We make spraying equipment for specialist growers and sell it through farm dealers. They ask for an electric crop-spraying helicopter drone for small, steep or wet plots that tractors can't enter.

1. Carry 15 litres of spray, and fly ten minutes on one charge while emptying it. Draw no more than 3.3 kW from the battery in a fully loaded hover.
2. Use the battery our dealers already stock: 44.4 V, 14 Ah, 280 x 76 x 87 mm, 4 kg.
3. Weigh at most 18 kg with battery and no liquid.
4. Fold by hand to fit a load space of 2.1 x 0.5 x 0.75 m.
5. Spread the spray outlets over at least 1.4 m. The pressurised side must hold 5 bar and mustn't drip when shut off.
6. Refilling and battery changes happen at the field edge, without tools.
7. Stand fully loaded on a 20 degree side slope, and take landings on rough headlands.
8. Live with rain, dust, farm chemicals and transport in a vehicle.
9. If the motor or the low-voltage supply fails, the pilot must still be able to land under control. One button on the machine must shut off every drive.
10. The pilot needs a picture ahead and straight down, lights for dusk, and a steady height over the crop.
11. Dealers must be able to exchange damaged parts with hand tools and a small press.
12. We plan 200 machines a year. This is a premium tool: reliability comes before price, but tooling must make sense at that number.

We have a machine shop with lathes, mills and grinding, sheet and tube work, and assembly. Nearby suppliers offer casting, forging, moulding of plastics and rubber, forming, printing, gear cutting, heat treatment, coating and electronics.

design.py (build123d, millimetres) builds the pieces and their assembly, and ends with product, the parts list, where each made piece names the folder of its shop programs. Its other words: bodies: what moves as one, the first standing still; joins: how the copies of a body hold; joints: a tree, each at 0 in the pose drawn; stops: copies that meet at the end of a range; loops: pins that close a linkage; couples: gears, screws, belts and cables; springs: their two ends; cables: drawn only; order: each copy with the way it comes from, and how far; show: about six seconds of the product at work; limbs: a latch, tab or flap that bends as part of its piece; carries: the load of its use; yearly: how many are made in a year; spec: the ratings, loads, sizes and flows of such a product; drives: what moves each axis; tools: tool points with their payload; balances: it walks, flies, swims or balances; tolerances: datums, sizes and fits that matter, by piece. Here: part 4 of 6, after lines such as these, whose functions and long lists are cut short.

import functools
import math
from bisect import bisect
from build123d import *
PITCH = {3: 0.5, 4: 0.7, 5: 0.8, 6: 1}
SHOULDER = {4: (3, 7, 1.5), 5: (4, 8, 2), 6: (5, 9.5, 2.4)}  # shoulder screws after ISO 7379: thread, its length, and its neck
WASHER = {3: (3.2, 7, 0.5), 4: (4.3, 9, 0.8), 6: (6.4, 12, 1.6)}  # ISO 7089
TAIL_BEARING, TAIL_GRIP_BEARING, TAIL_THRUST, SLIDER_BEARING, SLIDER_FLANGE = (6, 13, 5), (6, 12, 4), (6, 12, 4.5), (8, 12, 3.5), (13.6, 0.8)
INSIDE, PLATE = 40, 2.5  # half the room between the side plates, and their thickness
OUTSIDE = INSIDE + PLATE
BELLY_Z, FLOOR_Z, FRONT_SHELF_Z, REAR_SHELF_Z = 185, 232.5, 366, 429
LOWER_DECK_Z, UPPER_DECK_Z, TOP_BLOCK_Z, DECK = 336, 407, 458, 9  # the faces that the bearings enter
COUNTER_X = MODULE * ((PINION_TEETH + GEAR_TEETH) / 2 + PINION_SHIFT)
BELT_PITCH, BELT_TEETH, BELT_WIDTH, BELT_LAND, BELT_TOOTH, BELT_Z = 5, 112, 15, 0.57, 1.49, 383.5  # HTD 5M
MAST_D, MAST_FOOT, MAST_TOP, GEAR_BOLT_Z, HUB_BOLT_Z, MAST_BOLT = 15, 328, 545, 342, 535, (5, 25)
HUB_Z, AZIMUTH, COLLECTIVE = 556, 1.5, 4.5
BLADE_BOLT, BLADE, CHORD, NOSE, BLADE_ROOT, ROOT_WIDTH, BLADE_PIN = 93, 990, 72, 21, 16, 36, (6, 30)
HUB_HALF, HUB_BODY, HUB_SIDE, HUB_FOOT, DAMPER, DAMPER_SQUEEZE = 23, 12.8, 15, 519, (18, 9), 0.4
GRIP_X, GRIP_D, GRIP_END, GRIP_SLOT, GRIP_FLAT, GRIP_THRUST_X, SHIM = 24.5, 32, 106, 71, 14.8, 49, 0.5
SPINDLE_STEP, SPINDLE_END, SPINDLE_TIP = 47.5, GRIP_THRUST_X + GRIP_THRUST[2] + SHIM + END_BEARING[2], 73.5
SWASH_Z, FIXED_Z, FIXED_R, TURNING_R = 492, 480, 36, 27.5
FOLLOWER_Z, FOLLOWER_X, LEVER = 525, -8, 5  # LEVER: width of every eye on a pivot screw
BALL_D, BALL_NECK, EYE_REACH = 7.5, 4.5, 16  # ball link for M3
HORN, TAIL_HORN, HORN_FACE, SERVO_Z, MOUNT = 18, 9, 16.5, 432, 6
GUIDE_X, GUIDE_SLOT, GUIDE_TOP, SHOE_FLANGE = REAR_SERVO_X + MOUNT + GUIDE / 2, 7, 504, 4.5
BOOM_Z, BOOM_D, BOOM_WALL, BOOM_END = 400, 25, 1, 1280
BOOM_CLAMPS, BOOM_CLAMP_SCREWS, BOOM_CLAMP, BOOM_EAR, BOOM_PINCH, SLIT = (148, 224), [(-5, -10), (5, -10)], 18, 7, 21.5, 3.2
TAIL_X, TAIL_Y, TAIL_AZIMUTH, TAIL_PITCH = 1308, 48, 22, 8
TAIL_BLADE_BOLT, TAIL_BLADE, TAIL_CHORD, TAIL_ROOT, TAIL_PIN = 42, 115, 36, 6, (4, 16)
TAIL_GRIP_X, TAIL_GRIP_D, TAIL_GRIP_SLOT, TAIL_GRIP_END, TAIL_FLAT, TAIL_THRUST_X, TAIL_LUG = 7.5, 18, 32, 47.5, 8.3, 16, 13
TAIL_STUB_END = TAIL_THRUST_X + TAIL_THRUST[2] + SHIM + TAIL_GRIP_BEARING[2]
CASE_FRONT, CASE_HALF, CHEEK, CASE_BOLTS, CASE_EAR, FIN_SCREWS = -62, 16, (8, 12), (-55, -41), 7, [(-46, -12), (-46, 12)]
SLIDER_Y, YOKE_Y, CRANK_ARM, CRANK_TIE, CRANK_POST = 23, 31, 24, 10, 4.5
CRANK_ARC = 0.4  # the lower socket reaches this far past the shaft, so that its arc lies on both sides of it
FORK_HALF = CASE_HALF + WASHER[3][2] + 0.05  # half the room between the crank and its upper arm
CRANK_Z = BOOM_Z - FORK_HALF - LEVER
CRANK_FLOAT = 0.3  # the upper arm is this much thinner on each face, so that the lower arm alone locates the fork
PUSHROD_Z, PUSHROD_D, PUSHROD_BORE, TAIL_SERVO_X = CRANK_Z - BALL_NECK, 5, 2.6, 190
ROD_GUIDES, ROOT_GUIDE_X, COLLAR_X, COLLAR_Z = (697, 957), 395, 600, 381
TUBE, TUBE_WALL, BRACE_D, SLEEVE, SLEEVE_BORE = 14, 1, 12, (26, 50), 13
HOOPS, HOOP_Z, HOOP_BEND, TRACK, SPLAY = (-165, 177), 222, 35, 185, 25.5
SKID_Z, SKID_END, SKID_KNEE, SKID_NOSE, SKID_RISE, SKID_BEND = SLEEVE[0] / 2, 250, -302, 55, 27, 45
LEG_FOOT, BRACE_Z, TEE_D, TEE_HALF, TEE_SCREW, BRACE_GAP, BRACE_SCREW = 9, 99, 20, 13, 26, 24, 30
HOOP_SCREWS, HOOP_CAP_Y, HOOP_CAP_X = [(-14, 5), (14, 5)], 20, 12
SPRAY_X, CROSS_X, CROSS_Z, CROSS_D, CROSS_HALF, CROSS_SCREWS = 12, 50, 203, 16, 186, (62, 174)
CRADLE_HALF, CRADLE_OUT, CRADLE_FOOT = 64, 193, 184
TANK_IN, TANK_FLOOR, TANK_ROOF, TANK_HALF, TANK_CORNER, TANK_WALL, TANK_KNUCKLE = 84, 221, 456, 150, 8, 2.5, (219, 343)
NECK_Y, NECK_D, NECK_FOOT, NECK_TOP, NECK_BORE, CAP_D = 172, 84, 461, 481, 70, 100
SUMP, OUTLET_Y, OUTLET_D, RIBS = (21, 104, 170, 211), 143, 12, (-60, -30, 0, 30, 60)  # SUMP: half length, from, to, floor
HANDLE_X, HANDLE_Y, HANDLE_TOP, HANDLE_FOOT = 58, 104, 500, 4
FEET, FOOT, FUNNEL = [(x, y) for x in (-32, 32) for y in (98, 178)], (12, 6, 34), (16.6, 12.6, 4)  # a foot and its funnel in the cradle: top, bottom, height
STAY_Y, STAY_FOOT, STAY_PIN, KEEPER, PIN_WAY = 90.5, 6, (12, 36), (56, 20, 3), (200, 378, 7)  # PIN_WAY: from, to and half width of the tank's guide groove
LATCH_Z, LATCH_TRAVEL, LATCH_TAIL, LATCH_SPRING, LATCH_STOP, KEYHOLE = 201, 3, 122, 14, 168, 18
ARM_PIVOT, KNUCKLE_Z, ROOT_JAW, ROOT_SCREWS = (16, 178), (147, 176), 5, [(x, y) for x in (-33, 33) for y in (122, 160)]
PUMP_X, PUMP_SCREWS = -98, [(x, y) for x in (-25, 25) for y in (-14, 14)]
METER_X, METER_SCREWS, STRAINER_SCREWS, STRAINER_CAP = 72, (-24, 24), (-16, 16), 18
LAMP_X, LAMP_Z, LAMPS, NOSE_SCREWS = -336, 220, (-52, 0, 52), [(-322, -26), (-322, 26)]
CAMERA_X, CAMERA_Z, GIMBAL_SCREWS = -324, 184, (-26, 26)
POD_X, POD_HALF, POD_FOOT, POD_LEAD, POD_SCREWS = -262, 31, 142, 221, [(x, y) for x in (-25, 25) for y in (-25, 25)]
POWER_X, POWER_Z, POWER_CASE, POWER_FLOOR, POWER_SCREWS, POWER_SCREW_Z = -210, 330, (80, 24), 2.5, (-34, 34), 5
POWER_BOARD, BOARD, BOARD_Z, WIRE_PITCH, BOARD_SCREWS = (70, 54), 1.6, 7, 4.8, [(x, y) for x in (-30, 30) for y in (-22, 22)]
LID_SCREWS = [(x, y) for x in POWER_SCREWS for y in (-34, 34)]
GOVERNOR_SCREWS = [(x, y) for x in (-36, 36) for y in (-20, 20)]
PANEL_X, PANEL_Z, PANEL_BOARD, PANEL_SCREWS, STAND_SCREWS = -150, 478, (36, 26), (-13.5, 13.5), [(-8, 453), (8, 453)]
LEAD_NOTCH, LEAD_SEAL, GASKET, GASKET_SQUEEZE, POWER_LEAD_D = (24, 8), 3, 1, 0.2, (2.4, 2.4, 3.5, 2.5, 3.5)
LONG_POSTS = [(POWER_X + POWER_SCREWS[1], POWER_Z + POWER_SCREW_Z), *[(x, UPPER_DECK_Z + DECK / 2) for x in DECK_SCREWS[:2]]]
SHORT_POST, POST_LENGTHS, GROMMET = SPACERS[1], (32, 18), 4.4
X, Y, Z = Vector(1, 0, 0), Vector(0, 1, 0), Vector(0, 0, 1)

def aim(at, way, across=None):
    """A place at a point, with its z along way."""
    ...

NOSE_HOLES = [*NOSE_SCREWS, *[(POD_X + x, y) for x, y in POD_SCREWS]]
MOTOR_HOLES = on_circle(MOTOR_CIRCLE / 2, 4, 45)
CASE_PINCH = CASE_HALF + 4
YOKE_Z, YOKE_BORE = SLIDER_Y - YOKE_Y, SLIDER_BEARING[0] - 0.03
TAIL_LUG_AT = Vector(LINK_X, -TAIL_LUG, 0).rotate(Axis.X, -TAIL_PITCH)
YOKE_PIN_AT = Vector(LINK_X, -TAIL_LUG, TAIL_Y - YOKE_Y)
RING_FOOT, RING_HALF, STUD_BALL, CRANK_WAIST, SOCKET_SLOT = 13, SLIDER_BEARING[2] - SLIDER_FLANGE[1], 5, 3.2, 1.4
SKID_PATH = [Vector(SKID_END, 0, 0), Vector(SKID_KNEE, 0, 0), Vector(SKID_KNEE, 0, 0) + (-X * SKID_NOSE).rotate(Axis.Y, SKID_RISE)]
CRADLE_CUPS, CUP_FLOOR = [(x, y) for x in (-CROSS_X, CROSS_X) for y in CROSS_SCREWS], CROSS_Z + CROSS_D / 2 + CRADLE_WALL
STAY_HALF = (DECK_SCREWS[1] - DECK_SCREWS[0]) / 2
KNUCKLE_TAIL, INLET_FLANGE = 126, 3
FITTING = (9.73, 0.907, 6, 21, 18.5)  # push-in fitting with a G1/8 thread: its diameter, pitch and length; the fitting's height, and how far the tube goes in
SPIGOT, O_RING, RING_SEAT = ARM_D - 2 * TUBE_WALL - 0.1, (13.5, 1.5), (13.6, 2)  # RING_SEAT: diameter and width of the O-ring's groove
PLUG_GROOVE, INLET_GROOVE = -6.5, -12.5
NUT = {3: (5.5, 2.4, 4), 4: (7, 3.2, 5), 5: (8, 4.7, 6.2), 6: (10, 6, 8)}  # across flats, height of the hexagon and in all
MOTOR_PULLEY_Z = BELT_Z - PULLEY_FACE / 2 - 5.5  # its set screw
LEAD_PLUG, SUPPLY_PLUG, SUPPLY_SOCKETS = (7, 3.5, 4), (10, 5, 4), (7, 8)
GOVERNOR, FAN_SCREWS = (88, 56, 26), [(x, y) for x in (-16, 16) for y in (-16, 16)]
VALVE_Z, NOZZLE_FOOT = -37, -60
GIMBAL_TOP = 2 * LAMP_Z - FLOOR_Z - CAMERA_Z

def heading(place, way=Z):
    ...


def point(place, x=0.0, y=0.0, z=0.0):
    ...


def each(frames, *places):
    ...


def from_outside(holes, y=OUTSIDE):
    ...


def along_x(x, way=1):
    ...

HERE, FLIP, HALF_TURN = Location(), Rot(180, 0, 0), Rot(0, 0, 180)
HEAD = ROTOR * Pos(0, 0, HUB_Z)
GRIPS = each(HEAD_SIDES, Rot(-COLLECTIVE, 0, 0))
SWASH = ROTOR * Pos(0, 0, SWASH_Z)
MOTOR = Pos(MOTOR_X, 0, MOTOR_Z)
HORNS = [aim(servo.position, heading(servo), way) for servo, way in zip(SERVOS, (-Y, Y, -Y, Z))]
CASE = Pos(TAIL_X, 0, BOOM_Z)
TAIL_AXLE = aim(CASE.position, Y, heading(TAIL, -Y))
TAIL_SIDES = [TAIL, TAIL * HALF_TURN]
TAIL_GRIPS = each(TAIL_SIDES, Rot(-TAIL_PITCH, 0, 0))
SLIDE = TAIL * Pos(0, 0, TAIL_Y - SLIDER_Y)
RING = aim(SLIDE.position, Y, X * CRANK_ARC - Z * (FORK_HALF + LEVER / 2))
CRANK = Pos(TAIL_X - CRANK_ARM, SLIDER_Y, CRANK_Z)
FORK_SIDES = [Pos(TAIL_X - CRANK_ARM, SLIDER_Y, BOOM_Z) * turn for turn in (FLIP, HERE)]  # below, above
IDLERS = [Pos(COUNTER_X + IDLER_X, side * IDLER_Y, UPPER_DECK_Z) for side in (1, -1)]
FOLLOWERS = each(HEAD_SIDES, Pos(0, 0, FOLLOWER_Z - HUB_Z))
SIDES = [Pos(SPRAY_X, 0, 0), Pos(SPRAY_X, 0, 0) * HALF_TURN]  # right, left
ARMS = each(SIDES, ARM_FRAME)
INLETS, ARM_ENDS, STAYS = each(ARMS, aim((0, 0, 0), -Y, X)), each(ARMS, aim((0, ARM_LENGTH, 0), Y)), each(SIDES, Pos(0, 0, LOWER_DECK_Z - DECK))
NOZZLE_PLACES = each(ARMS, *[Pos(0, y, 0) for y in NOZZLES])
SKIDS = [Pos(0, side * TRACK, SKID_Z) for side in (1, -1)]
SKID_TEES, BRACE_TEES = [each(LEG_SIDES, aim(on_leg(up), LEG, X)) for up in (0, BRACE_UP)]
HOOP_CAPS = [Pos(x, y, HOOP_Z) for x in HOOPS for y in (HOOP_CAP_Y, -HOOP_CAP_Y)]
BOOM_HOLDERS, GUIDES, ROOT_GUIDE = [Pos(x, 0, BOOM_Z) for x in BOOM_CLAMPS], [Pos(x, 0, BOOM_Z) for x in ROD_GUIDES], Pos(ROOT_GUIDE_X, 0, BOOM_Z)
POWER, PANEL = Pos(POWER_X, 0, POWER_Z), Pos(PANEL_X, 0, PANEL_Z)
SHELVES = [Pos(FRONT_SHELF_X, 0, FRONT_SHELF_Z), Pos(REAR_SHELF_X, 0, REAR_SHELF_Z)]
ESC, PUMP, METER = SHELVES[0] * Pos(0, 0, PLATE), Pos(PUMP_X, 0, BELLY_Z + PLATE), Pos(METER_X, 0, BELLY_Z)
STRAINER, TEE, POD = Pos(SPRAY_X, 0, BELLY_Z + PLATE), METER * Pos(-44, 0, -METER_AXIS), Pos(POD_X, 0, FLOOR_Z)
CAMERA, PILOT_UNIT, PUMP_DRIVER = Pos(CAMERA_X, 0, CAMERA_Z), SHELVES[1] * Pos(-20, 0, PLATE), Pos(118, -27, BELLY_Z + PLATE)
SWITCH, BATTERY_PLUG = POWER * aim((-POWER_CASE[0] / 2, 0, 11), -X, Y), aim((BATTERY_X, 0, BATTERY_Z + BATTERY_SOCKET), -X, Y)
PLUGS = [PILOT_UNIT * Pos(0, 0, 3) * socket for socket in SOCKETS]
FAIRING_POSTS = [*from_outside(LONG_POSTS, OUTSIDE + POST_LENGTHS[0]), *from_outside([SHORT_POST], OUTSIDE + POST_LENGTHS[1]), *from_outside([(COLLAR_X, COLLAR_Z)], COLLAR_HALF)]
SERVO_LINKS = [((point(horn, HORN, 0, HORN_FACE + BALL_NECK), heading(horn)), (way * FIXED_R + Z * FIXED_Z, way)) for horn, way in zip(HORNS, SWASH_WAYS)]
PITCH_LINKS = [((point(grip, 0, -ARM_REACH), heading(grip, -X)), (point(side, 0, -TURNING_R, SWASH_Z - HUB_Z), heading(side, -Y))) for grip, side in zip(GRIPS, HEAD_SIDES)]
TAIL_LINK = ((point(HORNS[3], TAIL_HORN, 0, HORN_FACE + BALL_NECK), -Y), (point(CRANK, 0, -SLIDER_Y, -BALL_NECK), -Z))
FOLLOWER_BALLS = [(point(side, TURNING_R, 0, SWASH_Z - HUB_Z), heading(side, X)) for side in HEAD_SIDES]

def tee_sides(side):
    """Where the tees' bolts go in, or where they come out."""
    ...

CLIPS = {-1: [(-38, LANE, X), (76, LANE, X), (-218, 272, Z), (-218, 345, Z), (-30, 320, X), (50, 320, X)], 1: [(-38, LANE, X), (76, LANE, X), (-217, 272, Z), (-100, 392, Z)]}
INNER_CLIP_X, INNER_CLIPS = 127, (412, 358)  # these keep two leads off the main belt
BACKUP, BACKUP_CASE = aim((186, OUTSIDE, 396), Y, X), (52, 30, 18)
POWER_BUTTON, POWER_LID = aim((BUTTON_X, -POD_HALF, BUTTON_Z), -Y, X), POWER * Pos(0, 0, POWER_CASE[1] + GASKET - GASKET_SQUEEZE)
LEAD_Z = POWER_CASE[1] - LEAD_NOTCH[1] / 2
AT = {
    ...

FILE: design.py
    "Clamp bolt": [*each(BOOM_HOLDERS, aim((0, BOOM_EAR, BOOM_PINCH), Y)), *[CASE * aim((x, -CASE_EAR, CASE_PINCH), -Y) for x in CASE_BOLTS]],
    "Clamp nut": [*each(BOOM_HOLDERS, aim((0, -BOOM_EAR, BOOM_PINCH), -Y, X)), *[CASE * aim((x, CASE_EAR, CASE_PINCH), Y, X) for x in CASE_BOLTS]],
    "Rod guide": GUIDES, "Root guide": [ROOT_GUIDE], "Rod guide screw": each([*GUIDES, ROOT_GUIDE], aim((0, -6.5, -18.5), -Y)), "Fairing collar": [Pos(COLLAR_X, 0, BOOM_Z)],
    "Tail case": [CASE], "Tail fin": [CASE * aim((0, -CASE_HALF, 0), -Y, X)], "Fin screw": [CASE * aim((x, -CASE_HALF - PLATE, z), -Y) for x, z in FIN_SCREWS],
    "Tail bearing outer": [CASE * aim((0, side * (CHEEK[0] - 1), 0), side * Y) for side in (1, -1)], "Tail bearing inner": [CASE * aim((0, side * (CHEEK[0] - 1), 0), side * Y) for side in (1, -1)],
    "Tail shaft": [TAIL_AXLE], "Tail hub": TAIL_SIDES[1:], "Tail grip": TAIL_GRIPS,
    "Tail grip bearing outer": each(TAIL_GRIPS, along_x(TAIL_GRIP_X), along_x(TAIL_STUB_END - TAIL_GRIP_BEARING[2])),
    "Tail grip bearing inner": each(TAIL_GRIPS, along_x(TAIL_GRIP_X), along_x(TAIL_STUB_END - TAIL_GRIP_BEARING[2])),
    "Tail thrust washer": each(TAIL_GRIPS, along_x(TAIL_THRUST_X)), "Tail thrust cage": each(TAIL_GRIPS, along_x(TAIL_THRUST_X)),
    "Tail grip shim": each(TAIL_GRIPS, along_x(TAIL_THRUST_X + TAIL_THRUST[2])), "Tail hub washer": each(TAIL_GRIPS, along_x(TAIL_STUB_END)),
    "Tail hub screw": each(TAIL_GRIPS, along_x(TAIL_STUB_END + WASHER[4][2])),
    "Tail blade": each(TAIL_GRIPS, Pos(TAIL_BLADE_BOLT, 0, 0)), "Tail blade bolt": each(TAIL_GRIPS, Pos(TAIL_BLADE_BOLT, 0, TAIL_FLAT)),
    "Tail blade washer": each(TAIL_GRIPS, Pos(TAIL_BLADE_BOLT, 0, -TAIL_FLAT) * FLIP), "Tail blade nut": each(TAIL_GRIPS, Pos(TAIL_BLADE_BOLT, 0, -TAIL_FLAT - WASHER[3][2]) * FLIP),
    "Slider sleeve": [SLIDE], "Pitch yoke": [SLIDE * Pos(0, 0, YOKE_Z)], "Pitch ring": [RING], "Ball stud": [RING * along_x(side * RING_FOOT, side) for side in (1, -1)],
    **dict.fromkeys(("Slider bearing outer", "Slider bearing inner"), [SLIDE * turn * Pos(0, 0, -SLIDER_BEARING[2]) for turn in (HERE, FLIP)]),
    "Tail link": each(TAIL_SIDES, aim((TAIL_LUG_AT + YOKE_PIN_AT) / 2, X, YOKE_PIN_AT - TAIL_LUG_AT)),
    "Tail link screw": each(TAIL_SIDES, aim(TAIL_LUG_AT - X * (LEVER / 2 + 0.05), -X), aim(YOKE_PIN_AT + X * (LEVER / 2 + 0.05), X)),
    "Bell crank": [CRANK], "Crank upper arm": [FORK_SIDES[1] * Pos(0, 0, FORK_HALF + CRANK_FLOAT)], "Crank tie": [FORK_SIDES[1] * Pos(-CRANK_TIE, 0, CRANK_FLOAT / 2)],
    "Crank washer": each(FORK_SIDES, Pos(0, 0, CASE_HALF)), "Crank screw": each(FORK_SIDES, Pos(0, 0, FORK_HALF + LEVER + 0.05)),
    "Tie screw": [side * Pos(-CRANK_TIE, 0, FORK_HALF + LEVER - k * CRANK_FLOAT) for k, side in enumerate(FORK_SIDES)], "Pushrod": [Pos(TAIL_SERVO_X + EYE_REACH, 0, PUSHROD_Z)],

    "Leg hoop": [Pos(x, 0, 0) for x in HOOPS], "Leg brace": [Pos(x, 0, BRACE_Z) for x in HOOPS], "Skid": SKIDS, "Skid tee": SKID_TEES, "Brace tee": BRACE_TEES,
    "Tee bolt": tee_sides(1), "Tee nut": tee_sides(-1),
    "Skid sleeve": each(SKIDS, along_x(HOOPS[0] - TEE_HALF - SLEEVE[1] / 2), along_x(SKID_END + 4 - SLEEVE[1] / 2)),
    "Skid plug": each(SKIDS, along_x(SKID_END), aim(SKID_PATH[2], SKID_PATH[2] - SKID_PATH[1])),
    "Hoop block": [Pos(x, 0, HOOP_Z) for x in HOOPS], "Hoop cap": HOOP_CAPS, "Hoop screw": each(HOOP_CAPS, *[Pos(x, 0, -4.5) * FLIP for x in (HOOP_CAP_X, -HOOP_CAP_X)]),

    "Cross tube": [Pos(SPRAY_X + x, 0, CROSS_Z) for x in (-CROSS_X, CROSS_X)], "Tank cradle": SIDES,
    "Cradle bolt": each(SIDES, *[Pos(x, y, CUP_FLOOR) for x, y in CRADLE_CUPS]), "Cradle nut": each(SIDES, *[Pos(x, y, CROSS_Z - CROSS_D / 2) * FLIP for x, y in CRADLE_CUPS]),
    "Tank latch": SIDES, "Latch spring": each(SIDES, aim((0, LATCH_TAIL - LATCH_SPRING, LATCH_Z + 2), Y)),
    "Valve socket": each(SIDES, Pos(0, OUTLET_Y, CRADLE_FOOT)), "Tank valve": each(SIDES, Pos(0, OUTLET_Y, SUMP[3])),
    "Tank": SIDES, "Filler neck": each(SIDES, Pos(0, NECK_Y, NECK_TOP)), "Tank cap": each(SIDES, Pos(0, NECK_Y, NECK_TOP)), "Tank handle": each(SIDES, Pos(0, HANDLE_Y, TANK_ROOF)),
    "Tank foot": each(SIDES, *[Pos(x, y, TANK_FLOOR) for x, y in FEET]), "Tank keeper": each(SIDES, aim((0, TANK_IN, LOWER_DECK_Z + 2 + KEEPER[1] / 2), -Y, X)),
    "Tank stay": STAYS, "Stay pin": each(STAYS, Pos(0, STAY_Y, DECK)), "Stay pin screw": each(STAYS, Pos(0, STAY_Y, 0) * FLIP),
    "Stay screw": each(STAYS, *[aim((x, OUTSIDE + STAY_FOOT, DECK / 2), Y) for x in (-STAY_HALF, STAY_HALF)]),
    "Rivet nut": each(SIDES, *[Pos(x, HANDLE_Y, TANK_ROOF) for x in (-HANDLE_X, HANDLE_X)]),
    "Handle screw": each(SIDES, *[Pos(x, HANDLE_Y, TANK_ROOF + HANDLE_FOOT) for x in (-HANDLE_X, HANDLE_X)]),
    "Right arm root": SIDES[:1], "Left arm root": SIDES[:1], "Right arm knuckle": SIDES[:1], "Left arm knuckle": SIDES[:1],
    "Root screw": [Pos(SPRAY_X + x, side * y, KNUCKLE_Z[1] + 4) * FLIP for side in (1, -1) for x, y in ROOT_SCREWS],
    "Arm bolt": [Pos(SPRAY_X + ARM_PIVOT[0], side * ARM_PIVOT[1], KNUCKLE_Z[0] - ROOT_JAW - 0.03) * FLIP for side in (1, -1)],
    "Arm nut": [Pos(SPRAY_X + ARM_PIVOT[0], side * ARM_PIVOT[1], CRADLE_FOOT - 4.8) for side in (1, -1)],
    "Arm fitting": each(INLETS, Pos(0, 0, INLET_FLANGE)), "Arm inlet": INLETS, "Spray arm": ARMS, "Arm plug": ARM_ENDS,
    "Arm O-ring": [end * Pos(0, 0, z + RING_SEAT[1] / 2) for ends in zip(INLETS, ARM_ENDS) for end, z in zip(ends, (INLET_GROOVE, PLUG_GROOVE))],
    "Nozzle body": NOZZLE_PLACES, "Drip valve cap": each(NOZZLE_PLACES, aim((0, 24, VALVE_Z), Y)),
    "Nozzle cap": each(NOZZLE_PLACES, Pos(0, 0, NOZZLE_FOOT)), "Nozzle tip": each(NOZZLE_PLACES, Pos(0, 0, NOZZLE_FOOT)),
    "Pump": [PUMP], "Strainer": [STRAINER], "Strainer cap": [STRAINER], "Flow meter": [METER], "Hose tee": [TEE], "Pump controller": [PUMP_DRIVER],
    "Belly screw": [*[PUMP * Pos(x, y, -PLATE) * FLIP for x, y in PUMP_SCREWS], *[STRAINER * Pos(0, y, -PLATE) * FLIP for y in STRAINER_SCREWS], *[METER * Pos(x, 0, PLATE) for x in METER_SCREWS]],

    "Lamp bar": [Pos(LAMP_X, 0, LAMP_Z)], "Headlamp": [aim((LAMP_X, y, LAMP_Z), -X) for y in LAMPS], "Camera gimbal": [CAMERA], "Camera": [CAMERA],
    "Gimbal screw": [CAMERA * Pos(6, y, GIMBAL_TOP - 3) * FLIP for y in GIMBAL_SCREWS],
    "Radar pod": [POD], "Radar": [Pos(POD_X, 0, POD_FOOT + 19)],
    "Nose insert": [Pos(x, y, FLOOR_Z) for x, y in NOSE_HOLES], "Nose screw": [Pos(x, y, FLOOR_Z + PLATE) for x, y in NOSE_HOLES],
    "Power case": [POWER], "Thermal pad": [POWER * Pos(-4, -2, POWER_FLOOR)], "Power board": [POWER * Pos(0, 0, BOARD_Z)], "Lid gasket": [POWER * Pos(0, 0, POWER_CASE[1])], "Power lid": [POWER_LID],
    "Board screw": [POWER * Pos(x, y, BOARD_Z + BOARD) for x, y in BOARD_SCREWS], "Lid screw": [POWER_LID * Pos(x, y, 1) for x, y in LID_SCREWS],
    "Speed controller": [ESC], "Controller screw": [ESC * Pos(x, y, -PLATE) * FLIP for x, y in GOVERNOR_SCREWS],
    "Cooling fan": [ESC * Pos(0, 0, GOVERNOR[2])], "Fan screw": [ESC * Pos(x, y, GOVERNOR[2] + 10) for x, y in FAN_SCREWS],
    "Main switch": [SWITCH], "Battery plug": [BATTERY_PLUG], "Backup pack": [BACKUP], "Power button": [POWER_BUTTON],
    "Lead plug": [plug for k, plug in enumerate(PLUGS) if k not in SUPPLY_SOCKETS], "Supply plug": [PLUGS[k] for k in SUPPLY_SOCKETS],
    "Inlet seal": [POWER * aim((-POWER_CASE[0] / 2, 0, LEAD_Z), X, Y)], "Outlet seal": [POWER * aim((POWER_CASE[0] / 2 - LEAD_SEAL, 0, LEAD_Z), X, Y)],
    "Lead clip": [aim((INNER_CLIP_X, side * INSIDE, z), -side * Y, Z) for side in (-1, 1) for z in INNER_CLIPS],
    "Cable clip": [aim((x, side * OUTSIDE, z), side * Y, way) for side, row in CLIPS.items() for x, z, way in row],
    "Damping pad": [PILOT_UNIT], "Flight controller": [PILOT_UNIT * Pos(0, 0, 3)], "Satellite antenna": [SHELVES[1] * Pos(32, 0, PLATE)],
    "Panel stand": [Pos(PANEL_X, 0, 0)], "Panel board": [PANEL], "Panel screw": [PANEL * Pos(x, 0, BOARD) for x in PANEL_SCREWS],

    "Right hood": [HERE], "Left hood": [HERE], "Right fairing": [HERE], "Left fairing": [HERE], "Window": [HERE],
    "Long canopy post": from_outside(LONG_POSTS), "Short canopy post": from_outside([SHORT_POST]), "Grommet": FAIRING_POSTS,
    "Hood screw": each(FAIRING_POSTS[0:4:3], Pos(0, 0, GROMMET)), "Canopy screw": each([*FAIRING_POSTS[1:3], *FAIRING_POSTS[4:8]], Pos(0, 0, GROMMET)),
    "Collar screw": each(FAIRING_POSTS[8:], Pos(0, 0, GROMMET)),
}


def placed(name, shape):
    return [place * shape for place in AT[name]]


# The product

LAMINATE, ALLOY, STRONG, ACETAL, NYLON, FILLED = "phenolic laminate", "aluminium 6061-T6", "aluminium 7075-T6", "acetal (POM)", "PA12", "PA6-GF30"
SHAFTING, STAINLESS = "alloy steel 42CrMo4", "stainless steel 304"
CARBON, BLACK, RED_NYLON, GREEN, RUBBER, WHITE = "#1c1c1c plastic", "black plastic", "#c0202a plastic", "#0f9a62 plastic", "black rubber", "white paint"
BRIGHT, DARK, RED, YELLOW, NICKEL = "aluminium", "black anodised", "red anodised", "#f0d400 plastic", "nickel"
RUSTLESS = {"finish": "stainless steel", "material": STAINLESS}  # for the fasteners that the spray reaches
TAPPING, PIVOT, BALL_LINK = "TAPPING 2.9x13", "shoulder screw 4 x 5, M3", "ball link rod end M3, nylon eye with a self-locking thread and a hollow stainless ball"
MOTOR_NAME = "brushless outrunner motor 4535, 450 KV, 12S, 5 kW, 2.1 N m, shaft 8, speed sensed by back-EMF"
SWASH_SERVO = "brushless standard servo 8.4 V, 2.2 N m, metal gears, potentiometer, aluminium horn"
TAIL_SERVO = "brushless tail servo 8.4 V, 1.2 N m, metal gears, potentiometer, aluminium horn"
NEEDLE_THRUST = "needle thrust bearing AXK0821 with washers AS0821 and LS0821, 8 x 21 x 5.75"
IDLER_NAME = "stud-type idler roller 16 x 11, M5 stud, sealed stainless ball bearings"
STRAINER_NAME = "line strainer with a 50 mesh on a screw cap, two inlets, push-in for 8 mm tube"
SLIDER_NAME = "stainless flanged ball bearing MF128-2RS, 8 x 12 x 3.5"
CAMERA_NAME = "1080-line camera on a tilt gimbal with servo and potentiometer, 8 V 3 W"


def male(d, start, end):
    return [thread(True, d, PITCH[d], (0, 0, start), (0, 0, end))]


def thread(is_male, d, pitch, start, end):
    return {"male": is_male, "d": d, "pitch": pitch, "from": list(start), "to": list(end)}


def female(d, start, end):
    return thread(False, d, PITCH[d], start, end)


def feet(screws, depth):
    return [female(3, (x, y, 0), (x, y, depth)) for x, y in screws]


def post_threads(length):
    return [*male(3, 0, -8), female(3, (0, 0, length), (0, 0, length - 8))]


def cap_thread(is_male):
    return [thread(is_male, NECK_D, 3, (0, 0, 0), (0, 0, -17))]


def horn_thread(reach):
    return [female(3, (reach, 0, HORN_FACE), (reach, 0, HORN_FACE - 4))]


def pipe_thread(is_male, start, end):
    return [thread(is_male, *FITTING[:2], (0, 0, start), (0, 0, end))]


NOZZLE_THREADS = [thread(True, 16, 1.5, (0, 24, VALVE_Z), (0, 32, VALVE_Z)), thread(True, 18, 1.5, (0, 0, NOZZLE_FOOT), (0, 0, NOZZLE_FOOT - 8))]
PIVOT_THREAD = male(3, -LEVER - 0.1, -LEVER - 4.6)


def made(folder, material, finish, **more):
    return {"folder": folder, "material": material, "finish": finish, **more}


def bought(name, grams=None, finish=None, threads=None, **more):
    return {"bought": name, **{k: v for k, v in (("grams", grams), ("finish", finish), ("threads", threads)) if v}, **more}


def shoulder_screw(d, length, grams):
    size, reach, neck = SHOULDER[d]
    return bought(f"shoulder screw {d} x {length}, M{size}, class 12.9, zinc flake coated", grams, "steel", male(size, -length - neck, -length - reach))


PIECES = {
    "Side plate": made("side_plate", STRONG, DARK),
    "Floor plate": made("floor_plate", STRONG, DARK),
    "Belly plate": made("belly_plate", LAMINATE, CARBON),
    "Shelf": made("shelf", LAMINATE, CARBON),
    "Bearing deck": made("bearing_deck", ALLOY, BRIGHT),
    "Top bearing block": made("top_bearing_block", ALLOY, BRIGHT),
    "Motor mount": made("motor_mount", ALLOY, RED),
    "Front servo mount": made("front_servo_mount", ALLOY, RED),
    "Rear servo mount": made("rear_servo_mount", ALLOY, RED),
    "Swash guide": made("swash_guide", ACETAL, BLACK),
    "Guide shoe": made("guide_shoe", ACETAL, "white plastic"),
    "Guide screw": bought("ISO7380 M3x8"),
    "Frame spacer": made("frame_spacer", ALLOY, BRIGHT),
    "Frame screw": bought("ISO4762 M3x10"),
    "Dowel": bought("ISO2338 3x8", **RUSTLESS),
    "Side screw": bought(TAPPING),
    "Battery": bought("lithium polymer pack 12S, 44.4 V 14 Ah, 622 Wh, with protection board and thermistor", 4000, BLACK),
    "Battery buffer": made("battery_buffer", "foam", "black foam"),
    "Battery strip": bought("self-adhesive felt strip 72 x 16 x 1", 0.3, "black felt", material="felt"),
    "Pull strap": bought("self-adhesive polyester pull strap, 20 wide", 4, "#c0202a fabric", material="fabric"),
    "Battery plug": bought("keyed anti-spark battery plug, 60 V 150 A", 9, "yellow plastic"),
    "Battery gate": made("battery_gate", NYLON, RED_NYLON),
    "Gate insert": bought("INSERT M3x6"),
    "Thumb screw": bought("knurled thumb screw M3x8", 1.5, RED, male(3, 0, -8)),
    "Motor stator": bought(MOTOR_NAME, 350, DARK, [female(4, (x, y, 0), (x, y, 7.5)) for x, y in MOTOR_HOLES]),
    "Motor rotor": bought(MOTOR_NAME, 260, DARK),
    "Motor screw": bought("ISO4762 M4x14"),
    "Motor pulley": bought("timing pulley HTD 5M, 20 teeth, 15 mm belt, bore 8", 40, BRIGHT, [female(4, (4, 0, MOTOR_PULLEY_Z - BELT_Z), (11.5, 0, MOTOR_PULLEY_Z - BELT_Z))]),
    "Main belt": bought("timing belt HTD 5M, 5 mm pitch, 15 wide, 560 long, 112 teeth", 28, RUBBER, material="rubber", flexible=True),
    "Set screw": bought("ISO4026 M4x5"),
    "Pinion shaft": made("pinion_shaft", "case-hardening steel 16MnCr5", "blackened steel"),
    "Drive pulley": made("drive_pulley", STRONG, BRIGHT),
    "One-way clutch": bought("one-way sprag clutch bearing CSK15, 15 x 35 x 11, 17 N m", 55, "steel"),
    "Countershaft bearing outer": bought("BEARING 6900"),
    "Countershaft bearing inner": bought("BEARING 6900"),
    "Main gear": made("main_gear", ACETAL, BLACK),
    "Gear hub": made("gear_hub", STRONG, BRIGHT),
    "Gear clamp ring": made("gear_clamp_ring", STAINLESS, "stainless steel"),
    "Gear screw": bought("ISO4762 M4x14"),
    "Mast": made("mast", SHAFTING, NICKEL),
    "Mast sleeve": made("mast_sleeve", ALLOY, BRIGHT),
    "Mast bearing outer": bought("BEARING 6902"),
    "Mast bearing inner": bought("BEARING 6902"),
    "Mast bolt": shoulder_screw(*MAST_BOLT, 6.2),
    "Mast washer": bought("ISO7089 M4"),
    "Mast nut": bought("ISO10511 M4"),
    "Front tail pulley": bought("hubless flanged tail pulley, 30 teeth of 3 mm pitch, 9 mm belt, bore 10", 18, BRIGHT, [female(3, (5, 0, 0), (12.5, 0, 0))]),
    "Rear tail pulley": bought("hubless flanged tail pulley, 17 teeth of 3 mm pitch, 9 mm belt, bore 6", 6, BRIGHT, [female(3, (3, 0, 0), (6.5, 0, 0))]),
    "Tail belt": bought("timing belt HTD 3M, 3 mm pitch, 9 wide, 2535 long, 845 teeth", 52, RUBBER, material="rubber", flexible=True),
    "Idler stud": bought(IDLER_NAME, 5, "stainless steel", male(5, 0, 8)),
    "Idler roller": bought(IDLER_NAME, 9, "stainless steel"),
    "Pulley screw": bought("ISO4026 M3x3"),
    "Swash servo case": bought(SWASH_SERVO, 72, DARK),
    "Swash servo horn": bought(SWASH_SERVO, 6, RED, horn_thread(HORN)),
    "Tail servo case": bought(TAIL_SERVO, 66, DARK),

    "Tail servo horn": bought(TAIL_SERVO, 4, RED, horn_thread(TAIL_HORN)),
    "Servo screw": bought("ISO7380 M3x8"),
    "Tail servo mount": made("tail_servo_mount", NYLON, BLACK),
    "Tail servo screw": bought(TAPPING),
    "Swash ball": bought("stainless spherical plain bearing GE15C, 15 x 26 x 12", 14, "chrome"),
    "Swash ball race": bought("stainless spherical plain bearing GE15C, 15 x 26 x 12", 12, "steel"),
    "Swash turning ring": made("swash_turning_ring", STRONG, BRIGHT),
    "Swash fixed ring": made("swash_fixed_ring", STRONG, RED),
    "Swash bearing outer": bought("stainless thin section ball bearing 6806-2RS, 30 x 42 x 7", 16, "steel"),
    "Swash bearing inner": bought("stainless thin section ball bearing 6806-2RS, 30 x 42 x 7", 9, "steel"),
    "Swash screw": bought("flanged button head screw M3x5, ISO 7380-2, stainless", 0.5, "stainless steel", male(3, 0, -5)),
    "Snap ring": bought("stainless snap ring SW30 for a 30 shaft, 1.5 thick", 2.6, "stainless steel"),
    "Guide pin": made("guide_pin", STAINLESS, "stainless steel", threads=male(3, -8.5, -14)),
    "Link ball": bought(BALL_LINK, 1.2, "chrome"),
    "Link eye": bought(BALL_LINK, 0.6, BLACK, [female(3, (0, 0, -EYE_REACH), (0, 0, -7.5))], material="PA6-GF30"),
    "Ball screw": bought("ISO7380 M3x14"),
    "Servo link rod": bought("ROD M3x30"),
    "Pitch link rod": bought("ROD M3x50"),
    "Link stud": bought("ROD M3x16"),
    "Rotor hub": made("rotor_hub", STRONG, BRIGHT),
    "Spindle": made("spindle", SHAFTING, NICKEL, threads=[*male(6, SPINDLE_TIP, SPINDLE_END + 1), *male(6, -SPINDLE_TIP, -SPINDLE_END - 1)]),
    "Damper": made("damper", "rubber NBR", RUBBER),
    "Damper washer": bought("precision shim ring 10 x 13 x 1.5", 0.6, "steel"),
    "Blade grip": made("blade_grip", STRONG, BRIGHT),
    "Pitch arm": made("pitch_arm", STRONG, RED),
    "Pitch arm screw": bought("ISO4762 M3x12"),
    "Grip bearing outer": bought("BEARING 6900"),
    "Grip bearing inner": bought("BEARING 6900"),
    "End bearing outer": bought("BEARING 608"),
    "End bearing inner": bought("BEARING 608"),
    "Grip thrust washer": bought(NEEDLE_THRUST, 2, "steel"),
    "Grip thrust cage": bought(NEEDLE_THRUST, 6, "steel"),
    "Grip shim": bought("precision shim ring 8 x 11 x 0.5", 0.2, "steel"),
    "Spindle washer": bought("ISO7089 M6"),
    "Spindle nut": bought("full-height lock nut M6, ISO 7040, class 10", 2.6, "steel", [female(6, (0, 0, 0), (0, 0, NUT[6][2]))]),
    "Main blade": bought("carbon main blade 990 x 72, symmetric, balanced at the quarter chord, root 16 with a steel bush for a 6 bolt, one of a matched pair", 450, "light grey paint"),
    "Blade bolt": shoulder_screw(*BLADE_PIN, 10),
    "Blade washer": bought("ISO7089 M6"),
    "Blade nut": bought("ISO7040 M5"),
    "Follower arm": made("follower_arm", STRONG, RED),
    "Follower knuckle": made("follower_knuckle", ALLOY, DARK),
    "Follower screw": bought(PIVOT, 1.2, "steel", PIVOT_THREAD),
    "Boom root": made("boom_root", ALLOY, DARK),
    "Tail boom": made("tail_boom", ALLOY, DARK),
    "Boom clamp": made("boom_clamp", ALLOY, DARK),
    "Clamp bolt": bought("ISO4762 M3x20"),
    "Clamp nut": bought("ISO10511 M3"),
    "Rod guide": made("rod_guide", NYLON, BLACK),
    "Root guide": made("root_guide", NYLON, BLACK),
    "Rod guide screw": bought(TAPPING),
    "Fairing collar": made("fairing_collar", NYLON, BLACK),
    "Tail case": made("tail_case", ALLOY, DARK),
    "Tail fin": made("tail_fin", LAMINATE, WHITE),
    "Fin screw": bought("ISO7380 M3x8"),
    "Tail bearing outer": bought("stainless flanged ball bearing F686-2RS, 6 x 13 x 5", 2, "steel"),
    "Tail bearing inner": bought("stainless flanged ball bearing F686-2RS, 6 x 13 x 5", 1, "steel"),
    "Tail shaft": made("tail_shaft", SHAFTING, NICKEL),
    "Tail hub": made("tail_hub", SHAFTING, NICKEL),
    "Tail grip": made("tail_grip", STRONG, BRIGHT),
    "Tail grip bearing outer": bought("stainless ball bearing MR126-2RS, 6 x 12 x 4", 1.1, "steel"),
    "Tail grip bearing inner": bought("stainless ball bearing MR126-2RS, 6 x 12 x 4", 0.6, "steel"),
    "Tail thrust washer": bought("stainless thrust ball bearing F6-12M, 6 x 12 x 4.5", 0.7, "steel"),
    "Tail thrust cage": bought("stainless thrust ball bearing F6-12M, 6 x 12 x 4.5", 1.4, "steel"),
    "Tail grip shim": bought("precision shim ring 6 x 8 x 0.5", 0.085, "steel"),
    "Tail hub washer": bought("ISO7089 M4"),
    "Tail hub screw": bought("ISO4762 M4x8"),
    "Tail blade": bought("carbon tail blade 115 x 36, root 6 with a steel bush for a 4 bolt, one of a matched pair", 9, BLACK),
    "Tail blade bolt": shoulder_screw(*TAIL_PIN, 2.7),
    "Tail blade washer": bought("ISO7089 M3"),
    "Tail blade nut": bought("ISO10511 M3"),
    "Slider sleeve": made("slider_sleeve", "phosphor bronze", "bronze"),
    "Pitch yoke": made("pitch_yoke", ALLOY, BRIGHT),
    "Pitch ring": made("pitch_ring", ALLOY, BRIGHT),
    "Ball stud": bought("ball stud M3, 5 ball", 1, "chrome", male(3, 0, -4.5)),
    "Slider bearing outer": bought(SLIDER_NAME, 0.8, "steel"),
    "Slider bearing inner": bought(SLIDER_NAME, 0.4, "steel"),
    "Tail link": made("tail_link", ACETAL, BLACK),
    "Tail link screw": bought(PIVOT, 1.2, "steel", PIVOT_THREAD),
    "Bell crank": made("bell_crank", STRONG, DARK),
    "Crank upper arm": made("crank_upper_arm", STRONG, DARK),
    "Crank tie": made("crank_tie", ALLOY, DARK),
    "Tie screw": bought("ISO7380 M3x12"),
    "Crank washer": bought("ISO7089 M3"),
    "Crank screw": bought(PIVOT, 1.2, "steel", PIVOT_THREAD),
    "Pushrod": made("pushrod", ALLOY, DARK),
    "Leg hoop": made("leg_hoop", ALLOY, DARK),
    "Leg brace": made("leg_brace", ALLOY, DARK),
    "Skid": made("skid", ALLOY, DARK),
    "Skid tee": made("skid_tee", FILLED, BLACK),
    "Brace tee": made("brace_tee", NYLON, BLACK),
    "Tee bolt": bought("ISO7380 M3x25 A2", **RUSTLESS),
    "Tee nut": bought("ISO10511 M3", **RUSTLESS),
    "Skid sleeve": made("skid_sleeve", "rubber EPDM", "#b8242a rubber"),
    "Skid plug": bought("ribbed tube plug for 14 x 1 tube", 1, BLACK, material="LDPE"),
    "Hoop block": made("hoop_block", NYLON, BLACK),
    "Hoop cap": made("hoop_cap", NYLON, BLACK),
    "Hoop screw": bought(TAPPING + " A2", **RUSTLESS),
    "Cross tube": made("cross_tube", ALLOY, DARK),
    "Tank cradle": made("tank_cradle", FILLED, BLACK),
    "Cradle bolt": bought("ISO7380 M3x25 A2", **RUSTLESS),
    "Cradle nut": bought("ISO10511 M3", **RUSTLESS),
    "Tank latch": made("tank_latch", NYLON, RED_NYLON),
    "Latch spring": made("latch_spring", STAINLESS, "stainless steel"),
    "Valve socket": bought("self-closing quick coupling socket, polypropylene with FKM seal, push-in for 8 mm tube", 9, BLACK, material="PP"),
    "Tank valve": bought("self-closing coupling plug, HDPE weld-on flange, FKM seal", 6, BLACK, material="HDPE"),
    "Tank": made("tank", "HDPE", YELLOW),
    "Tank foot": made("tank_foot", "HDPE", YELLOW),
    "Tank keeper": made("tank_keeper", "HDPE", YELLOW),
    "Tank stay": made("tank_stay", ALLOY, DARK),
    "Stay pin": made("stay_pin", ACETAL, BLACK),
    "Stay pin screw": bought("ISO7380 M5x25 A2", **RUSTLESS),
    "Stay screw": bought("ISO4762 M3x16 A2", **RUSTLESS),
    "Filler neck": bought("spin-weld tank neck, HDPE, thread 84 x 3", 34, YELLOW, cap_thread(True), material="HDPE"),
    "Tank cap": bought("tank cap with FKM liner and a vent valve that lets air in but no liquid out, thread 84 x 3", 55, RED_NYLON, cap_thread(False), material="PP"),
    "Tank handle": made("tank_handle", FILLED, RED_NYLON),
    "Rivet nut": bought("closed-end sealed rivet nut M5, stainless", 2.5, "stainless steel", [female(5, (0, 0, 1), (0, 0, -12))]),
    "Handle screw": bought("ISO7380 M5x12 A2", **RUSTLESS),
    "Right arm root": made("right_arm_root", NYLON, BLACK),
    "Left arm root": made("left_arm_root", NYLON, BLACK),
    "Right arm knuckle": made("right_arm_knuckle", NYLON, BLACK),
    "Left arm knuckle": made("left_arm_knuckle", NYLON, BLACK),
    "Root screw": bought(TAPPING + " A2", **RUSTLESS),
    "Arm bolt": bought("ISO7380 M5x45 A2", **RUSTLESS),
    "Arm nut": bought("ISO7040 M5", **RUSTLESS),
    "Arm fitting": bought("stainless push-in fitting, G1/8 for 8 mm tube, FKM seals", 16, "stainless steel", pipe_thread(True, 0, -FITTING[2])),
    "Arm inlet": made("arm_inlet", STAINLESS, "stainless steel", threads=pipe_thread(False, INLET_FLANGE, INLET_FLANGE - 8)),
    "Arm O-ring": bought("ORING 13.5x1.5", material="rubber FKM"),
    "Spray arm": made("spray_arm", STAINLESS, "stainless steel"),
    "Arm plug": made("arm_plug", STAINLESS, "stainless steel"),
    "Nozzle body": bought("clamp-on nozzle body for an 18 pipe", 30, BLACK, NOZZLE_THREADS, material="PP"),
    "Drip valve cap": bought("anti-drip valve cap with FKM diaphragm and spring, 0.5 bar", 5, GREEN, [thread(False, 16, 1.5, (0, 0, 0), (0, 0, 8))], material="PP"),
    "Nozzle cap": bought("winged nozzle cap", 6, GREEN, [thread(False, 18, 1.5, (0, 0, 0), (0, 0, -10))], material="PP"),
    "Nozzle tip": bought("flat-fan spray tip, 110 degrees, 0.25 L/min at 3 bar", 2, "#e8b820 plastic", material="acetal (POM)"),
    "Pump": bought("brushless diaphragm pump 12 V 45 W, 3 L/min, 5 bar, push-in for 8 mm tube", 290, BLACK, feet(PUMP_SCREWS, 6)),
    "Strainer": bought(STRAINER_NAME, 20, BLACK, [*feet([(0, y) for y in STRAINER_SCREWS], 6.5), thread(False, 14, 1, (0, 0, 0), (0, 0, 7))], material="PP"),
    "Strainer cap": bought(STRAINER_NAME, 4, BLACK, [thread(True, 14, 1, (0, 0, 0), (0, 0, 6))], material="PP"),
    "Flow meter": bought("turbine flow meter 0.3 to 6 L/min, Hall sensor 5 V, push-in for 8 mm tube", 35, BLACK, feet([(x, 0) for x in METER_SCREWS], -6), material="PP"),
    "Hose tee": bought("stem tee, 8 mm stem, push-in for 8 mm tube", 4, BLACK, material="PP"),
    "Pump controller": bought("brushless speed controller 35 A for the pump, on adhesive foam", 30, BLACK),
    "Belly screw": bought("ISO7380 M3x8 A2", **RUSTLESS),
    "Lamp bar": made("lamp_bar", NYLON, BLACK),
    "Headlamp": bought("sealed LED lamp 12 V 2 W, 20 across", 8, "clear"),
    "Camera gimbal": bought(CAMERA_NAME, 45, BLACK),
    "Camera": bought(CAMERA_NAME, 40, BLACK),
    "Gimbal screw": bought("TAPPING 2.9x9.5"),
    "Radar pod": made("radar_pod", NYLON, BLACK),
    "Radar": bought("millimetre-wave height radar 24 GHz, 5 V 1 W", 45, BLACK),
    "Nose insert": bought("INSERT M3x6"),
    "Nose screw": bought("ISO10642 M3x8"),
    "Power case": made("power_case", ALLOY, DARK),
    "Thermal pad": bought("self-adhesive silicone gap pad, 3 W/mK", 14, "#7d8ea3 rubber", material="silicone"),
    "Power board": made("power_board", "FR4", "green plastic"),
    "Power lid": made("power_lid", "aluminium 5052-H32", DARK),
    "Lid gasket": made("lid_gasket", "rubber EPDM", RUBBER),
    "Board screw": bought("ISO7380 M3x6"),
    "Lid screw": bought("ISO7380 M3x6"),
    "Speed controller": bought("brushless speed controller 200 A, 12S, with governor", 300, DARK, [*feet(GOVERNOR_SCREWS, 7), *[female(3, (x, y, GOVERNOR[2]), (x, y, GOVERNOR[2] - 6)) for x, y in FAN_SCREWS]]),
    "Controller screw": bought("ISO7380 M3x8"),
    "Cooling fan": bought("axial fan 40 x 40 x 10, 12 V 1 W", 14, BLACK),
    "Fan screw": bought("ISO7380 M3x14"),
    "Main switch": bought("anti-spark main switch module 60 V 200 A with button input, fuse, voltage and current sensor, on adhesive foam", 70, BLACK),
    "Power button": bought("sealed two-pole latching push button, 8 across, IP67, with leads", 3, BLACK),
    "Backup pack": bought("backup pack 2S, 7.4 V 800 mAh 25 A, with protection board, thermistor, charger, ideal diode and electronic switch with button input, on adhesive foam", 58, BLACK),
    "Inlet seal": made("inlet_seal", "rubber EPDM", RUBBER),
    "Outlet seal": made("outlet_seal", "rubber EPDM", RUBBER),
    "Cable clip": bought("self-adhesive nylon cable clip", 0.4, BLACK, material="PA6"),
    "Lead clip": bought("self-adhesive nylon clip for one lead", 0.25, BLACK, material="PA6"),
    "Damping pad": bought("adhesive damping pad 58 x 42 x 3", 2, "grey foam", material="foam"),
    "Flight controller": bought("flight controller with gyros, barometer and radio receiver, 8 V 3 W", 85, DARK),
    "Lead plug": bought("keyed and latched lead plug, 5 A", 0.35, "white plastic"),
    "Supply plug": bought("keyed and latched supply plug, 15 A", 1, "yellow plastic"),
    "Satellite antenna": bought("two-system satellite receiver with compass, 5 V, on adhesive foam", 30, BLACK),
    "Panel stand": made("panel_stand", NYLON, BLACK),
    "Panel board": made("panel_board", "FR4", "green plastic"),
    "Panel screw": bought("TAPPING 2.9x9.5"),
    "Right hood": made("right_hood", "ASA", WHITE),
    "Left hood": made("left_hood", "ASA", WHITE),
    "Right fairing": made("right_fairing", "ASA", WHITE),
    "Left fairing": made("left_fairing", "ASA", WHITE),
    "Window": bought("self-adhesive clear polyurethane film 72 x 72 x 0.4", 2.4, "clear", material="TPU"),
    "Long canopy post": bought("stainless hexagon standoff M3 x 32, male and female", 6.6, "stainless steel", post_threads(POST_LENGTHS[0])),
    "Short canopy post": bought("stainless hexagon standoff M3 x 18, male and female", 3.7, "stainless steel", post_threads(POST_LENGTHS[1])),
    "Grommet": bought("rubber grommet for a 7 hole, 3 bore", 0.3, RUBBER, material="rubber EPDM"),
    "Hood screw": bought("low knurled thumb screw M3x10, DIN 653, stainless", 2.7, "stainless steel", male(3, 0, -10)),
    "Canopy screw": bought("ISO7380 M3x10"),
    "Collar screw": bought(TAPPING),
}


def copies(*names):
    return [f"{name}-{k + 1}" for name in names for k in range(len(AT[name]))]


def share(k, *names, of=2):
    """The k-th of equal shares of each piece's copies: one side's, or one blade's."""
    return [copy for name in names for copy in copies(name)[k * len(AT[name]) // of:(k + 1) * len(AT[name]) // of]]


def nth(name, *numbers):
    return [f"{name}-{n}" for n in numbers]


def place_of(copy):
    name, _, number = copy.rpartition("-")
    return AT[name][int(number) - 1]


SERVO_NAMES, SIDE_NAMES = ("rear", "right", "left"), ("right", "left")
BODIES = {
    "frame": [],
    "motor": copies("Motor rotor", "Motor pulley") + nth("Set screw", 1),
    "countershaft": copies("Pinion shaft", "Drive pulley", "One-way clutch", "Countershaft bearing inner", "Front tail pulley") + nth("Pulley screw", 1),
    "main rotor": copies("Mast", "Mast sleeve", "Mast bearing inner", "Mast bolt", "Mast washer", "Mast nut", "Main gear", "Gear hub", "Gear clamp ring", "Gear screw", "Rotor hub", "Spindle", "Damper", "Damper washer",
                         "Grip bearing inner", "End bearing inner", "Grip thrust cage", "Grip shim", "Spindle washer", "Spindle nut") + nth("Follower screw", 1, 3),
    "swash ball": copies("Swash ball"),
    "turning ring": copies("Swash turning ring", "Swash ball race", "Swash bearing inner", "Snap ring") + nth("Swash screw", 1, 2, 3, 4) + nth("Link ball", 8, 10, 13, 14) + nth("Ball screw", 7, 9, 12, 13),
    "fixed ring": copies("Swash fixed ring", "Swash bearing outer", "Guide pin") + nth("Swash screw", 5, 6, 7) + nth("Link ball", 2, 4, 6) + nth("Ball screw", 3, 5),
    "tail rotor": copies("Tail shaft", "Tail hub", "Rear tail pulley", "Tail bearing inner", "Tail grip bearing inner", "Tail thrust cage", "Tail grip shim", "Tail hub washer", "Tail hub screw")
    + nth("Set screw", 2) + nth("Pulley screw", 2),
    "slider": copies("Slider sleeve", "Pitch yoke", "Slider bearing inner") + nth("Tail link screw", 2, 4),
    "pitch ring": copies("Pitch ring", "Slider bearing outer", "Ball stud"),
    "guide shoe": copies("Guide shoe"),
    "tail horn": ["Tail servo horn-1", "Link ball-11", "Ball screw-10"],
    "pushrod": ["Pushrod-1", *nth("Link eye", 11, 12), *nth("Link stud", 3, 4)],
    "bell crank": [*copies("Bell crank", "Crank upper arm", "Crank tie", "Tie screw"), "Link ball-12", "Ball screw-11"],
    **{f"idler {n}": [f"Idler roller-{n}"] for n in (1, 2)},
    "camera": copies("Camera"),
}


def joint(name, kind, on, moves, at, axis, span=None, **more):
    return {"name": name, "type": kind, "on": on, "moves": moves, "at": list(at), "axis": list(axis), **({"range": span} if span else {}), **more}


def ball_loop(first, second, at):
    return {"between": [first, second], "type": "ball", "at": list(at), "axis": [0, 0, 1]}


LINK_PLAY, CYCLIC = [-25, 25], 8  # the blades' pitch runs from -3 to 12, and the cyclic comes on top
CENTRED = {f"{name} servo": 0 for name in (*SERVO_NAMES, "tail")}  # the servos hold the sticks' middle
JOINTS = [
    joint("main rotor", "hinge", "frame", "main rotor", HEAD.position, -Z, after=CENTRED),
    joint("countershaft", "hinge", "frame", "countershaft", (COUNTER_X, 0, BELT_Z), Z),
    joint("motor", "hinge", "frame", "motor", MOTOR.position, Z),
    joint("tail rotor", "hinge", "frame", "tail rotor", CASE.position, Y),
    *[joint(f"idler {n}", "hinge", "frame", f"idler {n}", point(idler, z=BOOM_Z - UPPER_DECK_Z), Z) for n, idler in enumerate(IDLERS, 1)],
    joint("collective", "slide", "main rotor", "swash ball", SWASH.position, Z, [-7.5, 7.5]),
    joint("cyclic", "ball", "swash ball", "turning ring", SWASH.position, Z, [-10, 10]),
    joint("swash bearing", "hinge", "turning ring", "fixed ring", SWASH.position, Z),
    joint("guide shoe", "slide", "frame", "guide shoe", (GUIDE_X, 0, FIXED_Z), Z, [-20, 20]),
    joint("tail servo", "hinge", "frame", "tail horn", HORNS[3].position, heading(HORNS[3]), [-34, 34]),
    joint("pushrod", "ball", "tail horn", "pushrod", TAIL_LINK[0][0], Y, LINK_PLAY),
    joint("bell crank", "hinge", "frame", "bell crank", CRANK.position, Z, [-13.3, 13.3]),
    joint("tail slider", "slide", "tail rotor", "slider", SLIDE.position, Y, [-5.5, 5.5]),
    joint("pitch ring", "hinge", "slider", "pitch ring", SLIDE.position, Y),
    joint("camera tilt", "hinge", "frame", "camera", CAMERA.position, -Y, [0, 90]),
]
LOOPS = [
    {"between": ["fixed ring", "guide shoe"], "type": "slot", "at": [GUIDE_X, 0, FIXED_Z], "axis": [0, 0, 1], "along": [1, 0, 0]},
    ball_loop("pushrod", "bell crank", TAIL_LINK[1][0]),
    {"between": ["bell crank", "pitch ring"], "type": "slot", "at": [TAIL_X + CRANK_ARC, SLIDER_Y, CRANK_Z + LEVER / 2], "axis": [1, 0, 0], "along": [0, 0, 1]},
]
for k, name in enumerate(SERVO_NAMES):
    BODIES[f"{name} horn"] = [f"Swash servo horn-{k + 1}", f"Link ball-{2 * k + 1}", f"Ball screw-{max(2 * k, 1)}"]
    BODIES[f"{name} link"] = [f"Servo link rod-{k + 1}", *nth("Link eye", 2 * k + 1, 2 * k + 2)]
    JOINTS += [joint(f"{name} servo", "hinge", "frame", f"{name} horn", HORNS[k].position, heading(HORNS[k], X).cross(Z), [-45, 45],
                     after={"main rotor": 0, **{other: 0 for other in CENTRED if other != f"{name} servo"}}),
               joint(f"{name} link", "ball", f"{name} horn", f"{name} link", *SERVO_LINKS[k][0], LINK_PLAY)]
    LOOPS.append(ball_loop(f"{name} link", "fixed ring", SERVO_LINKS[k][1][0]))
for k, n in enumerate((1, 2)):
    BODIES |= {
        f"grip {n}": share(k, "Blade grip", "Pitch arm", "Pitch arm screw", "Grip bearing outer", "End bearing outer", "Grip thrust washer", "Blade bolt", "Blade washer", "Blade nut") + [f"Link ball-{7 + 2 * k}", f"Ball screw-{6 + 2 * k}"],
        f"blade {n}": share(k, "Main blade"),
        f"pitch link {n}": [f"Pitch link rod-{n}", *nth("Link eye", 7 + 2 * k, 8 + 2 * k)],
        f"follower {n}": [f"Follower arm-{n}", f"Follower screw-{2 * n}"],
        f"follower link {n}": [f"Follower knuckle-{n}", f"Link stud-{n}", f"Link eye-{12 + n}"],
        f"tail grip {n}": share(k, "Tail grip", "Tail grip bearing outer", "Tail thrust washer", "Tail blade bolt", "Tail blade washer", "Tail blade nut") + [f"Tail link screw-{2 * n - 1}"],
        f"tail blade {n}": share(k, "Tail blade"),
        f"tail link {n}": [f"Tail link-{n}"],
    }
    JOINTS += [
        joint(f"blade pitch {n}", "hinge", "main rotor", f"grip {n}", point(GRIPS[k], GRIP_THRUST_X), heading(GRIPS[k], -X), [-3 - CYCLIC - COLLECTIVE, 12 + CYCLIC - COLLECTIVE]),
        joint(f"blade fold {n}", "hinge", f"grip {n}", f"blade {n}", point(GRIPS[k], BLADE_BOLT), heading(GRIPS[k]), [-102, 102], holds_by=[f"Main blade-{n}", f"Blade grip-{n}"]),
        joint(f"pitch link {n}", "ball", f"grip {n}", f"pitch link {n}", *PITCH_LINKS[k][0], LINK_PLAY),
        joint(f"follower {n}", "hinge", "main rotor", f"follower {n}", point(FOLLOWERS[k], FOLLOWER_X, HUB_SIDE), heading(FOLLOWERS[k], Y), [-25, 25]),
        joint(f"follower link {n}", "hinge", f"follower {n}", f"follower link {n}", point(FOLLOWERS[k], TURNING_R), heading(FOLLOWERS[k], Y), [-30, 30]),
        joint(f"tail pitch {n}", "hinge", "tail rotor", f"tail grip {n}", point(TAIL_GRIPS[k], TAIL_THRUST_X), heading(TAIL_GRIPS[k], -X), [-25, 25]),
        joint(f"tail blade lag {n}", "hinge", f"tail grip {n}", f"tail blade {n}", point(TAIL_GRIPS[k], TAIL_BLADE_BOLT), heading(TAIL_GRIPS[k]), [-103, 91], holds_by=[f"Tail blade-{n}", f"Tail grip-{n}"]),
        joint(f"tail link {n}", "hinge", "slider", f"tail link {n}", point(TAIL_SIDES[k], *YOKE_PIN_AT), heading(TAIL_SIDES[k], X), [-10, 10]),
    ]
    LOOPS += [ball_loop(f"pitch link {n}", "turning ring", PITCH_LINKS[k][1][0]), ball_loop(f"follower link {n}", "turning ring", FOLLOWER_BALLS[k][0]),
              {"between": [f"tail link {n}", f"tail grip {n}"], "at": list(point(TAIL_SIDES[k], *TAIL_LUG_AT)), "axis": list(heading(TAIL_SIDES[k], X))}]
STOPS, SPRINGS, LIMBS = [], [], []
